Subject: Side-access racks for our upright freezers

Hello,

We run sample stores for hospital and university laboratories and need a side-access rack for upright freezers, about 1,000 a year. Staff pull the rack out endways by one hand and take a box from its open long side, without moving any other box. They also carry the whole rack to a bench with two hands.

The boxes are the tall 5.25 inch square kind: 133.4 x 133.4 mm and 95.3 mm high, about 0.5 kg full. A rack must hold at least 14. Each freezer compartment is 405 mm high, 580 mm from door to back wall and 710 mm wide, and has to take five racks side by side. They must slide past each other without catching.

Empty, a rack should weigh no more than 5.5 kg. Some laboratories pack all their boxes heavier, so it must take 12 kg of contents without a lasting bend, both when carried and when pulled off a frosted shelf. Thick gloves need at least 20 mm behind the grip when the rack is carried, and must not tear on any edge.

The freezers run at -80 °C. Cold air has to reach the boxes, and a box that has frozen in must come free by hand. Racks are thawed, washed with mild detergent, wiped with 70% ethanol and sometimes autoclaved at 121 °C.

The maker is a sheet-metal shop. Its welding electrodes are 13 mm across, and its fixtures can clamp parts but not position them.

Regards,
Sample storage purchasing

# The design

### What the boxes and the compartment fix

Five racks in 710 mm leave 142 mm each, so a rack is one box deep. Four boxes take 534 mm of the 580 mm length, and four take 381 mm of the 405 mm height. Three columns of four hold only 12 boxes, two short of the target. The grid is therefore 4 x 4, with 16 cells.

I work with 15 kg of contents (150 N) to cover the 12 kg asked. With 46 N of rack, that is 196 N in all:

- **Carried by both ends:** 196 / 2 = 98 N a hand.
- **Pulled by one end off a frosted shelf, friction taken as 0.5:** 0.5 x 196 = 98 N.
- **One cell:** 150 / 16 = 9.4 N.

### Choices that shape the rack

| Question | Option | Result |
|---|---|---|
| Grid | Full-length shelves with short dividers between | Every divider needs weld feet, so a foot lies on the floor of all 16 cells |
| | **Full-height uprights with one-cell shelves** | Only the bottom row has feet on its floor, and the load runs straight down |
| Rear | Full panel, 0.8 mm | Adds about 1.1 kg, giving 5.7 kg against 5.5; it also blocks air and fingers |
| | **Narrow stop flange on each upright** | The rear stays open |
| Grip | Fixed 6 mm bar with 20 mm behind it, both ends | 550 + 2 x 26 = 602 mm, too long for 580 |
| | Finger slot in the end wall | The box stands at most 2.5 mm behind the wall above the bottom row, so fingers cannot enter |
| | **Folding loop** | 8 mm an end, 566 mm in all |

### A cell that takes a frosty box

The shelf is a tray with upturned side flanges 135.3 mm apart, which gives the box 1.9 mm of side play. Each column takes 135.3 + 2 x 0.6 for the flanges + 0.8 for the upright = 137.3 mm. Four columns and the last wall make 550 mm.

Rows repeat every 99 mm. About 3 mm stays free above a box, too little for its lid to come off.

The shelf is 0.6 mm thick. As a simple strip between its two sides it sags 5 x 9.4 x 135.3³ / (384 x 193,000 x 2.45) = 0.64 mm. At the uprights' 0.8 mm, the twelve shelves would weigh 0.4 kg more.

Each upright but the left one carries a 14 mm rear flange that stops the box in the column to its left. It overlaps the box by at least 10 mm, even with the box pushed fully away from it. The left upright's flange points the other way, so the left column has a stop on both sides. The top right cell also has a small tab at its left rear, reaching 10 mm into the cell.

The front ends of shelf flanges and feet are ramped by 0.5 mm over 2 mm to lead the box in.

### A frame that stays square and slides past its neighbour

The top and bottom plates each have a 35 mm rear lip. All five stop flanges are welded to both lips, so the rear becomes a frame that resists skewing. If the two lips alone carried the hanging rack, they would see 196 x 550 / 8 = 13,500 N·mm over 2 x 163 mm³, or 41 MPa.

The lips slide on the front edges of the next rack's plates. Uprights and shelves stand 1 mm behind those edges, so the end of a lip cannot hook on them.

### Folding grips

Each grip is an oblong wire loop, 118 x 48 mm between wire centres. Its two ends turn under a hat-shaped keeper at half height. It hangs flat by its own weight, comes level for pulling, and stops at 150° against two ears on the keeper for carrying. There the gap to the wall is 48 x sin 30° + 3.4 - 3 = 24 mm, or about 23 mm with the hinge play taken up.

With 98 N at mid-grip and the ends taken as free, the 6 mm wire sees 98 x 118 / 4 / 21.2 = 136 MPa. A 5 mm wire would see 236 MPa, above the roughly 205 MPa at which annealed 304 yields.

The pull enters the end wall through two rows of welds, with the middle shelf just behind.

### Material and making

All pieces are 304 stainless. It stays tough at -80 °C, stands the autoclave, detergent and ethanol, and spot welds without a coating to burn. One alloy throughout also shrinks evenly. Uprights and plates are 0.8 mm; at 1.0 mm the rack would weigh about 5.4 kg and use up nearly all the allowance.

| Piece | Per rack | Material | Process | What it asks of the shape |
|---|---|---|---|---|
| Upright | 4 | 304 sheet, 0.8 | Laser cut, folded, ground | Inside radius 0.8; open corners where folds meet |
| Left upright | 1 | 304 sheet, 0.8 | Same blank, folded the other way | Peg holes that suit both hands |
| Plate | 2 | 304 sheet, 0.8 | Laser cut, one fold, ground | One shape for top and bottom |
| Shelf | 12 | 304 strip, 0.6 | Progressive die, ground | No holes; pegs half-sheared in the die |
| Tab | 1 | 304 sheet, 0.8 | Laser cut, tumbled | Rounded corners |
| Keeper | 2 | 304 sheet, 1.2 | Laser cut, formed on the multi-slide, tumbled | A short flat between bends |
| Handle | 2 | 304 wire, 6 | Wire bender, tumbled | One bend radius, one plane, a gap between the ends |

At 12,000 a year the shelf is the one piece that earns a die. Nothing is bought in finished.

About 110 spot welds join the rack. Flanges of 13 to 14 mm give laps of about 12 mm, and the shelf flange leaves room for the 13 mm electrode above the floor. Electrodes reach the welds inside the cells through the open front and rear.

### Assembly without a positioning fixture

Pegs on the shelves enter holes in the uprights, and pins set the end uprights to the lips. Two pins each set the tab and the keepers, which nothing else would locate. The fixture then only has to clamp. Every upright has all these holes, so one blank still serves for all five.

The tab is 44 mm high: 26 for two electrodes side by side and 9 at each end for a pin. At 25 mm the welds alone would fill it. The keeper's pins sit between the welds of its lower flange, clear of the hanging handle.

1. Pin the left upright to the bottom plate.
2. Add three shelves, then the next upright, column by column. Pin the right end.
3. Lay on and pin the top plate, clamp, and check the diagonals.
4. Weld shelves, feet and stop flanges, then pin and weld the tab. Draw the pins.
5. Lay a handle on each end, pin its keeper over it, weld, and draw the pins. The keepers come last because they cover the middle shelves' welds.
6. Remove heat tint, etch the marking through a stencil into both end walls, above the keepers, then passivate, rinse and dry.

### Check against the brief

- **At least 14 boxes, each reached alone:** met, with 16.
- **Compartment:** met. The rack is 398.8 mm high and 566 mm long; five take 698.5 mm of the 710.
- **Sliding past neighbours:** to be tested. The 1 mm setback keeps the racks from hooking each other, but heavy frost, or a box that has crept more than 4.7 mm forward, may still catch. The front catch named below would hold the box back.
- **Empty mass, 5.5 kg:** met, 4.64 kg.
- **12 kg without a lasting bend:** to be tested. The wire has margin by the sum above, and a shelf sees only 9.4 x 135.3 / 8 / 8.18 = 19 MPa. The keeper is the piece to watch, at an estimated 160 MPa when carried with 15 kg. The 0.8 mm end wall at the keeper's welds must still be worked out, for both pulling and carrying.
- **20 mm behind the grip:** met, 23 mm at worst.
- **Edges safe for gloves:** to be tested on first pieces. Edges at front and rear are broken by 0.2 mm, and the small parts are tumbled.
- **Cold air and frozen boxes:** to be tested, both for cooling and for the force needed. The open rear passes air and lets a finger push the box forward.
- **-80 °C, washing and 121 °C:** met by the material, but drying after the wash stays open, as below. Bleach must be kept off, since it pits 304.
- **13 mm electrodes:** met; a foot leaves 14 - 0.8 = 13.2 mm beside its web, and a keeper's lower flange 18 - 4.6 = 13.4 mm beside the crown.
- **Fixtures that only clamp:** met; pegs or pins set every welded piece.

Of these weak spots I accept only the slight lean. The other three stay open until the buyer has answered, though the etched marking on both ends warns of two:

- Only weight and friction hold a box in, so a rack carried tilted towards its open side can lose boxes. The marking says to carry it leaning back, with the boxes against their rear stops. Each cell needs a front catch, unless the buyer can rely on that.
- Most bottom-row boxes ride on one foot and lean about 0.4°.
- Past 275 mm of travel, half the rack's length, the other hand must support it, and sooner if only the columns nearest the pulling hand are full: with one column at 150 / 4 = 37.5 N, a rack let go tips past (46 x 275 + 37.5 x 69) / 83.5 = 182 mm. The marking therefore calls for the other hand as soon as the first column, 137 mm, is out. Pulling out by one hand is thus met only that far, and the hand meant for the box is taken. The rack needs a pull-out support, or the buyer must agree to unload it on a bench.
- The laps and the keepers hold water, so a washed rack must be dried before it is frozen. If the buyer's laboratories cannot do that, these seams must be sealed or made to drain.

The model does not show the etched marking.

design.py (build123d, millimetres) builds the pieces and their assembly, and ends with product, the parts list, where each made piece names the folder of its shop programs. Its other words: bodies: what moves as one, the first standing still; joins: how the copies of a body hold; joints: a tree, each at 0 in the pose drawn; holds_by: the pair that keeps a setting, or hand, or load; stops: copies that meet at the end of a range; order: each copy with the way it comes from, and how far; show: about six seconds of the product at work; carries: the load of its use; yearly: how many are made in a year; spec: the ratings, loads, sizes and flows of such a product.

FILE: design.py
"""Side-access rack for an upright laboratory freezer: 4 x 4 cells, spot-welded stainless sheet."""
from math import cos, radians, sin

from build123d import *


MATERIAL = "stainless steel 304"

# Case
COLUMNS, ROWS = 4, 4
HEIGHT = 398.8
DEPTH = 139.7
CELL_WIDTH = 135.3  # between shelf flanges: cryobox bay (135 to 140), for the 5.25 inch square box
ROW_PITCH = 99  # cryobox bay, 2 to 5 higher than its box of 3.75 inches
SHEET = 0.8  # thickness and inside bend radius of uprights, plates and tab
CORNER = 2  # free corners of all blanks
SETBACK = 1  # of uprights and shelves behind the plates' front edges, on which the next rack slides
EDGE_BREAK = 0.2  # ground off the cut edges that hands meet, front and rear; too small to draw
LEAD_IN, LEAD_IN_LENGTH = 0.5, 2  # ramp on the front ends of shelf flanges and feet
PILOT = 3.2  # holes that set the pieces to each other for welding

# Shelf
# It runs right to the uprights' front edges, so that no step lies inside the mouth
SHELF_SHEET = 0.6  # thickness and inside bend radius
SHELF_FLANGE = 13  # with room for a 13 mm electrode above the floor
PEG, PEG_HEIGHT = 3, 0.35  # two half-shears in each flange; they enter a pilot hole from both sides
PEG_Y, PEG_Z = (-40, 40), 7.5  # from the middle of the case; a shelf put in backward runs against the box stop
SHELF_WIDTH = CELL_WIDTH + 2 * SHELF_SHEET
COLUMN_PITCH = SHELF_WIDTH + SHEET
LENGTH = COLUMNS * COLUMN_PITCH + SHEET

# Top and bottom plates
PLATE_INSET = 2  # from each end of the case
PLATE_LENGTH = LENGTH - 2 * PLATE_INSET
LIP = 35  # welded to the box stops, the rear lips make a frame that keeps the grid square
PIN_X, PIN_Z = 8, 22  # from the case's corners: pilot holes through lip and box stop, pinned for welding

# Upright
UPRIGHT_HEIGHT = HEIGHT - 2 * SHEET
FRONT_Y = SETBACK - DEPTH / 2
STOP_Y = DEPTH / 2 - SHEET  # the box stops lie against the inside of the lips
TRAY_DEPTH = STOP_Y - 2 * SHEET - FRONT_Y  # of web and shelf, from the front edge to the start of the stop's fold
TRAY_Y = FRONT_Y + TRAY_DEPTH / 2
FOOT = 14  # weld flanges, wide enough to lap the plates by 12
STOP = 14  # rear flange that stops the boxes
STOP_INSET = 8  # from top and bottom; it leaves the rear corners open to drain
STOP_LENGTH = HEIGHT - 2 * STOP_INSET

# Rear tab of the top right cell
TAB_REACH = 10  # into the cell
TAB_WIDTH = STOP + TAB_REACH
TAB_HEIGHT = 44  # it laps the back of a box stop, with room for two 13 mm electrodes between the pins
TAB_PINS = 34  # between its two pilot holes

# Handle, on the wire's centre line
WIRE = 6
WIRE_CHAMFER = 0.5
HANDLE_WIDTH = 118
HANDLE_DROP = 48
HANDLE_BEND = 7.5
HANDLE_GAP = 15  # between the wire's ends, under the keeper
SWING = 150  # the raised grip stands 24 off the wall, clear for gloved fingers

# Keeper
KEEPER_SHEET = 1.2  # thickness and inside bend radius
CHANNEL = WIRE + 0.8  # inside width and depth, with play for forming, welding and frost
KEEPER_LENGTH = HANDLE_WIDTH - 2 * HANDLE_BEND + 1  # it bears on the straight wire; the bends limit the side play
KEEPER_BELOW, KEEPER_ABOVE = 18, 25  # from the pivot; the upper welds clear the shelf flange behind the wall
KEEPER_PINS = [(-20, -12), (20, -12)]  # from the pivot: pilot holes between the welds of the lower flange
CROWN_X = CHANNEL / 2 + KEEPER_SHEET
LEAN = radians(180 - SWING)
# The upper flange ends in two ears as high as the crown. The raised legs rest on their lower corners
EAR_Y = (HANDLE_WIDTH + KEEPER_SHEET) / 2
EAR_Z = (WIRE / 2 + CORNER + (CROWN_X - CORNER) * cos(LEAN)) / sin(LEAN) - CORNER
EAR_FILLET = 4
PIVOT_X = LENGTH / 2 + CHANNEL / 2
PIVOT_Z = HEIGHT / 2

UPRIGHT_X = [(i - COLUMNS / 2) * COLUMN_PITCH for i in range(COLUMNS + 1)]
COLUMN_X = [x + COLUMN_PITCH / 2 for x in UPRIGHT_X[:-1]]
SHELF_Z = [(HEIGHT - SHELF_SHEET) / 2 + (i - ROWS / 2) * ROW_PITCH for i in range(1, ROWS)]
PEG_HOLES = [(y, z + PEG_Z - HEIGHT / 2) for z in SHELF_Z for y in PEG_Y]
TAB_Z = SHELF_Z[-1] + TAB_HEIGHT / 2


def folded(thickness, *outside):
    """Section of sheet folded to a radius of one thickness, from its outside corners, anticlockwise."""
    with BuildSketch() as section:
        with BuildLine():
            FilletPolyline(*outside, radius=2 * thickness)
            offset(amount=thickness, side=Side.LEFT)
        make_face()
    return section.sketch


def tray(width, flange, thickness):
    """Sheet with two upturned flanges, ramped at the front. The origin is the middle of its underside."""
    side, front = width / 2, -TRAY_DEPTH / 2
    mouth, throat, inner = side - thickness + LEAD_IN, side - thickness - LEAD_IN, front + 2 * LEAD_IN_LENGTH
    with BuildPart() as funnel:
        with BuildSketch(Plane.XY.offset(thickness)):
            Polygon((-mouth, front), (mouth, front), (throat, inner), (-throat, inner), align=None)
        extrude(amount=flange)
        fillet(funnel.edges().group_by(Axis.Z)[0].filter_by(Axis.X, reverse=True), thickness)
    with BuildPart() as part:
        with BuildSketch(Plane.XZ):
            add(folded(thickness, (-side, flange), (-side, 0), (side, 0), (side, flange)))
        extrude(amount=TRAY_DEPTH / 2, both=True)
        fillet(part.edges().filter_by(Axis.X).group_by(Axis.Z)[-1], CORNER)
        add(funnel.part, mode=Mode.SUBTRACT)
    return part.part


def make_upright():
    """Divider or right end. The origin is the middle of the web; all flanges point to -x."""
    back = SHEET / 2
    with BuildPart() as upright:
        # Web with a weld flange at each end
        add(Location((back, TRAY_Y, 0), (0, -90, 0)) * tray(UPRIGHT_HEIGHT, FOOT, SHEET))
        # Box stop
        with BuildSketch():
            add(folded(SHEET, (back, 0), (back, STOP_Y), (back - STOP, STOP_Y)))
        extrude(amount=STOP_LENGTH / 2, both=True)
        tip = upright.edges().filter_by(Axis.Y).group_by(Axis.Y)[-1]
        fillet(tip.group_by(Axis.X)[0], CORNER)
        # Pilot holes for the shelves and keepers, for the plates and for the tab
        with Locations(Plane.YZ.offset(back)), Locations(*PEG_HOLES, *KEEPER_PINS):
            Hole(PILOT / 2, SHEET)
        with Locations(Plane.XZ.offset(-STOP_Y)), Locations((back - PIN_X, 0)), GridLocations(0, HEIGHT - 2 * PIN_Z, 1, 2):
            Hole(PILOT / 2, SHEET)
        with Locations(Plane.XZ.offset(-STOP_Y)), Locations((back - PIN_X, TAB_Z - HEIGHT / 2)), GridLocations(0, TAB_PINS, 1, 2):
            Hole(PILOT / 2, SHEET)
    return upright.part


def make_left_upright():
    """Left end: the same blank, folded the other way."""
    return mirror(make_upright(), about=Plane.YZ)


def make_plate():
    """Bottom plate, and turned over the top one. The origin is the middle of its outer face."""
    with BuildPart() as plate:
        with BuildSketch(Plane.YZ):
            add(folded(SHEET, (-DEPTH / 2, 0), (DEPTH / 2, 0), (DEPTH / 2, LIP)))
        extrude(amount=PLATE_LENGTH / 2, both=True)
        fillet(plate.edges().filter_by(Axis.Z).group_by(Axis.Y)[0], CORNER)
        fillet(plate.edges().filter_by(Axis.Y).group_by(Axis.Z)[-1], CORNER)
        with Locations(Plane.XZ.offset(-DEPTH / 2)), Locations((0, PIN_Z)), GridLocations(LENGTH - 2 * PIN_X, 0, 2, 1):
            Hole(PILOT / 2, SHEET)
    return plate.part


def make_shelf():
    """Tray for one box. The origin is the middle of its underside."""
    with BuildPart() as shelf:
        add(tray(SHELF_WIDTH, SHELF_FLANGE, SHELF_SHEET))
        # Half-shears: a peg outside, a pit inside
        for face, mode in ((SHELF_WIDTH / 2, Mode.ADD), (CELL_WIDTH / 2, Mode.SUBTRACT)):
            with BuildSketch(Plane.YZ.offset(face)), Locations(*[(y - TRAY_Y, PEG_Z) for y in PEG_Y]):
                Circle(PEG / 2)
            extrude(amount=PEG_HEIGHT, mode=mode)
        split(bisect_by=Plane.YZ)
        mirror(about=Plane.YZ)
    return shelf.part


def make_tab():
    """Flat strip. The origin is the middle of its front face."""
    with BuildPart() as tab:
        with BuildSketch(Plane.XZ):
            RectangleRounded(TAB_WIDTH, TAB_HEIGHT, CORNER)
            with Locations((TAB_WIDTH / 2 - TAB_REACH - PIN_X, 0)), GridLocations(0, TAB_PINS, 1, 2):
                Circle(PILOT / 2, mode=Mode.SUBTRACT)
        extrude(amount=-SHEET)
    return tab.part


def make_keeper():
    """Hat section over the handle's ends, with two ears. The origin is on the pivot; the wall lies toward -x."""
    radius = CHANNEL / 2
    with BuildPart() as keeper:
        with BuildSketch(Plane.XZ):
            with BuildLine():
                FilletPolyline((-radius, KEEPER_ABOVE), (-radius, radius), (0, radius), radius=2 * KEEPER_SHEET)
                ThreePointArc((0, radius), (radius, 0), (0, -radius))
                FilletPolyline((0, -radius), (-radius, -radius), (-radius, -KEEPER_BELOW), radius=2 * KEEPER_SHEET)
                offset(amount=KEEPER_SHEET, side=Side.LEFT)
            make_face()
        extrude(amount=KEEPER_LENGTH / 2, both=True)
        fillet(keeper.edges().filter_by(Axis.X).group_by(Axis.Z)[0], CORNER)
        # Ears
        with BuildSketch(Plane.XY.offset(EAR_Z)):
            add(folded(KEEPER_SHEET, (CROWN_X, EAR_Y), (-radius, EAR_Y), (-radius, -EAR_Y), (CROWN_X, -EAR_Y)))
        extrude(amount=KEEPER_ABOVE - EAR_Z)
        fillet(keeper.edges().filter_by(Axis.Y).filter_by_position(Axis.Z, EAR_Z, KEEPER_ABOVE).group_by(Axis.X)[-1], CORNER)
        inside = keeper.edges().filter_by(Axis.X).filter_by(lambda edge: abs(edge.center().Z - EAR_Z) < 0.01)
        fillet(inside.group_by(lambda edge: abs(edge.center().Y))[0], EAR_FILLET)
        # Pilot holes
        with Locations(Plane.YZ.offset(KEEPER_SHEET - radius)), Locations(*KEEPER_PINS):
            Hole(PILOT / 2, KEEPER_SHEET)
    return keeper.part


def make_handle():
    """Wire loop, hanging from its pivot on the y axis."""
    side, end = HANDLE_WIDTH / 2, HANDLE_GAP / 2
    with BuildPart() as handle:
        with BuildLine(Plane.YZ) as path:
            FilletPolyline((end, 0), (side, 0), (side, -HANDLE_DROP), (-side, -HANDLE_DROP), (-side, 0), (-end, 0),
                           radius=HANDLE_BEND)
        with BuildSketch(Plane.XZ.offset(-end)):
            Circle(WIRE / 2)
        sweep(path=path.line)
        chamfer(handle.faces().filter_by(GeomType.PLANE).edges(), WIRE_CHAMFER)
    return handle.part


if __name__ == "__main__":
    plate, upright, left_upright, shelf = make_plate(), make_upright(), make_left_upright(), make_shelf()
    tab, keeper, handle = make_tab(), make_keeper(), make_handle()
    tab_x = UPRIGHT_X[-2] + SHEET / 2 + TAB_REACH - TAB_WIDTH / 2
    assembly = Compound(children=[
        Location((0, 0, 0)) * plate,  # Plate-1
        Location((0, 0, HEIGHT), (0, 180, 0)) * plate,  # Plate-2
        Location((UPRIGHT_X[0], 0, HEIGHT / 2)) * left_upright,  # Left upright-1
        *[Location((x, 0, HEIGHT / 2)) * upright for x in UPRIGHT_X[1:]],  # Upright
        *[Location((x, TRAY_Y, z)) * shelf for x in COLUMN_X for z in SHELF_Z],  # Shelf
        Location((tab_x, STOP_Y, TAB_Z)) * tab,  # Tab-1
        Location((PIVOT_X, 0, PIVOT_Z)) * keeper,  # Keeper-1
        Location((-PIVOT_X, 0, PIVOT_Z), (0, 0, 180)) * keeper,  # Keeper-2
        Location((PIVOT_X, 0, PIVOT_Z)) * handle,  # Handle-1
        Location((-PIVOT_X, 0, PIVOT_Z), (0, 0, 180)) * handle,  # Handle-2
    ])

UPRIGHTS = ["Left upright-1", *[f"Upright-{i + 1}" for i in range(COLUMNS)]]
LEFT_END, RIGHT_END = UPRIGHTS[0], UPRIGHTS[-1]
SHELVES = [[f"Shelf-{c * (ROWS - 1) + r}" for r in range(1, ROWS)] for c in range(COLUMNS)]  # by column
GRIP = [PIVOT_X + WIRE / 2, 0, PIVOT_Z - HANDLE_DROP]
CROWN = [PIVOT_X + CROWN_X, 0, PIVOT_Z]
BOX_TRAVEL = STOP_Y - SHEET + DEPTH / 2
RACK_TRAVEL = 2 * COLUMN_PITCH  # beyond this even an evenly filled rack tips; the marking calls for the other hand after one column

# Weights in newtons. The loads are those of the proof test, the acts those of daily use.
RACK_WEIGHT, BOX_WEIGHT, PROOF_LOAD = 46, 5, 150
FULL_WEIGHT = RACK_WEIGHT + COLUMNS * ROWS * BOX_WEIGHT
PROOF_WEIGHT = RACK_WEIGHT + PROOF_LOAD
STICK, SLIP = 0.5, 0.32  # friction on the frosted freezer shelf

product = {
    "name": "Upright freezer rack, 16 boxes",
    "yearly": 1000,
    "pieces": {name: {"folder": name.lower().replace(" ", "_"), "material": MATERIAL, "finish": "stainless steel"}
               for name in ("Plate", "Upright", "Left upright", "Shelf", "Tab", "Keeper", "Handle")},
    "bodies": {"case": ["Plate-1"], "right handle": ["Handle-1"], "left handle": ["Handle-2"]},
    # Resistance spot welds, reached from the open front and rear: three along each foot, shelf flange and keeper flange,
    # two where a box stop laps a lip or the tab. Shelves that lie back to back share theirs, in one shot
    "joins": [
        *[[upright, plate, "weld"] for upright in UPRIGHTS for plate in ("Plate-1", "Plate-2")],
        *[[shelf, upright, "weld"] for c in range(COLUMNS) for shelf in SHELVES[c] for upright in UPRIGHTS[c:c + 2]],
        ["Tab-1", UPRIGHTS[-2], "weld"],
        ["Keeper-1", RIGHT_END, "weld"],
        ["Keeper-2", LEFT_END, "weld"],
    ],
    "joints": [
        {"name": "right swing", "type": "hinge", "on": "case", "moves": "right handle",
         "at": [PIVOT_X, 0, PIVOT_Z], "axis": [0, -1, 0], "range": [0, SWING], "holds_by": "hand"},
        {"name": "left swing", "type": "hinge", "on": "case", "moves": "left handle",
         "at": [-PIVOT_X, 0, PIVOT_Z], "axis": [0, 1, 0], "range": [0, SWING], "holds_by": "hand"},
    ],
    "stops": [
        {"joint": "right swing", "at": 0, "between": ["Handle-1", RIGHT_END]},
        {"joint": "right swing", "at": SWING, "between": ["Handle-1", "Keeper-1"]},
        {"joint": "left swing", "at": 0, "between": ["Handle-2", LEFT_END]},
        {"joint": "left swing", "at": SWING, "between": ["Handle-2", "Keeper-2"]},
    ],
    "order": [
        {"put": ["Plate-1"]},
        {"put": [LEFT_END], "from": [0, 0, 1], "travel": 50},
        # The grid is stacked on its pegs from the left end, and clamped along its length for welding.
        *[{"put": copies, "from": [1, 0, 0], "travel": 30}
          for shelves, upright in zip(SHELVES, UPRIGHTS[1:]) for copies in (shelves, [upright])],
        {"put": ["Plate-2"], "from": [0, 0, 1], "travel": 50},
        {"put": ["Tab-1"], "from": [0, 1, 0], "travel": 20},
        # The keepers go on last, since they cover the welds of the middle shelves.
        {"put": ["Handle-1"], "from": [1, 0, 0], "travel": 20},
        {"put": ["Keeper-1"], "from": [1, 0, 0], "travel": 20},
        {"put": ["Handle-2"], "from": [-1, 0, 0], "travel": 20},
        {"put": ["Keeper-2"], "from": [-1, 0, 0], "travel": 20},
    ],
    "show": [
        {"move": {"right swing": 90}, "seconds": 1.5},
        {"move": {"right swing": SWING, "left swing": SWING}, "seconds": 2},
        {"move": {"right swing": 0, "left swing": 0}, "seconds": 2.5},
    ],
    "carries": [{"on": ["Plate-1", *sum(SHELVES, [])], "newtons": PROOF_LOAD}],
    "spec": {
        "size": [2 * CROWN[0], DEPTH, HEIGHT],  # the length is over the keepers
        "grams": 4640,
        "mates": [["Shelf-2", "cryobox bay"]],  # for the tall box, 95.3 high
        "meets": ["water", "ethanol", "autoclave"],
        "range_c": [-86, 121],
        "celsius": [-86, 121],
        "loads": [
            {"on": "Keeper-1", "newtons": STICK * PROOF_WEIGHT, "way": [1, 0, 0], "at": CROWN},  # pulled by the level handle
            {"on": "Handle-2", "newtons": PROOF_WEIGHT / 2, "way": [0, 0, 1], "at": [-PIVOT_X, *GRIP[1:]]},  # carried by both
            {"joint": "right swing", "newtons": PROOF_WEIGHT / 2 * sin(LEAN)},  # the share of that against the ears
        ],
        "acts": [
            {"act": "raise handle", "joint": "right swing", "from": 0, "to": 90, "grip": "Handle-1", "at": GRIP,
             "hold": RIGHT_END, "by": [["Handle-1", "Keeper-1"]],
             "curve": [[0, 0], [30, 0.18], [60, 0.31], [90, 0.36]], "source": "worked"},
            {"act": "pull rack out", "mate": "freezer shelf", "from": 0, "to": RACK_TRAVEL, "grip": "Handle-1", "at": GRIP,
             "by": ["the full rack sliding on the freezer shelf", "ice"],
             "curve": [[0, 0], [1, STICK * FULL_WEIGHT], [5, SLIP * FULL_WEIGHT], [RACK_TRAVEL, SLIP * FULL_WEIGHT]],
             "source": "worked"},
            {"act": "raise handle to its stop", "joint": "right swing", "from": 90, "to": SWING, "grip": "Handle-1", "at": GRIP,
             "hold": RIGHT_END, "by": [["Handle-1", "Keeper-1"]],
             "curve": [[90, 0.36], [120, 0.31], [SWING, 0.18]], "source": "worked"},
            {"act": "lift", "mate": "bench", "from": 0, "to": 100, "grip": "Handle-1", "at": GRIP, "hold": "Handle-2",
             "by": ["half the weight of the empty rack"],
             "curve": [[0, 0], [1, RACK_WEIGHT / 2], [100, RACK_WEIGHT / 2]], "source": "worked"},
            {"act": "take box out", "mate": "cryobox", "from": 0, "to": BOX_TRAVEL, "hold": RIGHT_END,
             "by": ["a full box sliding on its shelf", "ice"],
             "curve": [[0, 0], [1, 2.5], [5, 1.7], [BOX_TRAVEL - 10, 1.7], [BOX_TRAVEL, 0]], "source": "worked"},
            {"act": "put box in", "mate": "cryobox", "from": BOX_TRAVEL, "to": 0, "hold": RIGHT_END,
             "by": ["a full box sliding on its shelf", "the rear stop"],
             "curve": [[BOX_TRAVEL, 0], [BOX_TRAVEL - 10, 1.7], [1, 1.7], [0, 4]], "source": "worked"},
            {"act": "drop handle", "joint": "right swing", "from": SWING, "to": 0, "grip": "Handle-1", "at": GRIP,
             "hold": RIGHT_END, "by": [["Handle-1", "Keeper-1"]],
             "curve": [[SWING, -0.16], [120, -0.29], [90, -0.34], [60, -0.29], [30, -0.16], [0, 0]], "source": "worked"},
            {"act": "push rack home", "mate": "freezer shelf", "from": RACK_TRAVEL, "to": 0, "grip": "Keeper-1", "at": CROWN,
             "by": ["the full rack sliding on the freezer shelf"],
             "curve": [[RACK_TRAVEL, 0], [RACK_TRAVEL - 1, 45], [RACK_TRAVEL - 5, SLIP * FULL_WEIGHT], [0, SLIP * FULL_WEIGHT]],
             "source": "worked"},
        ],
    },
}
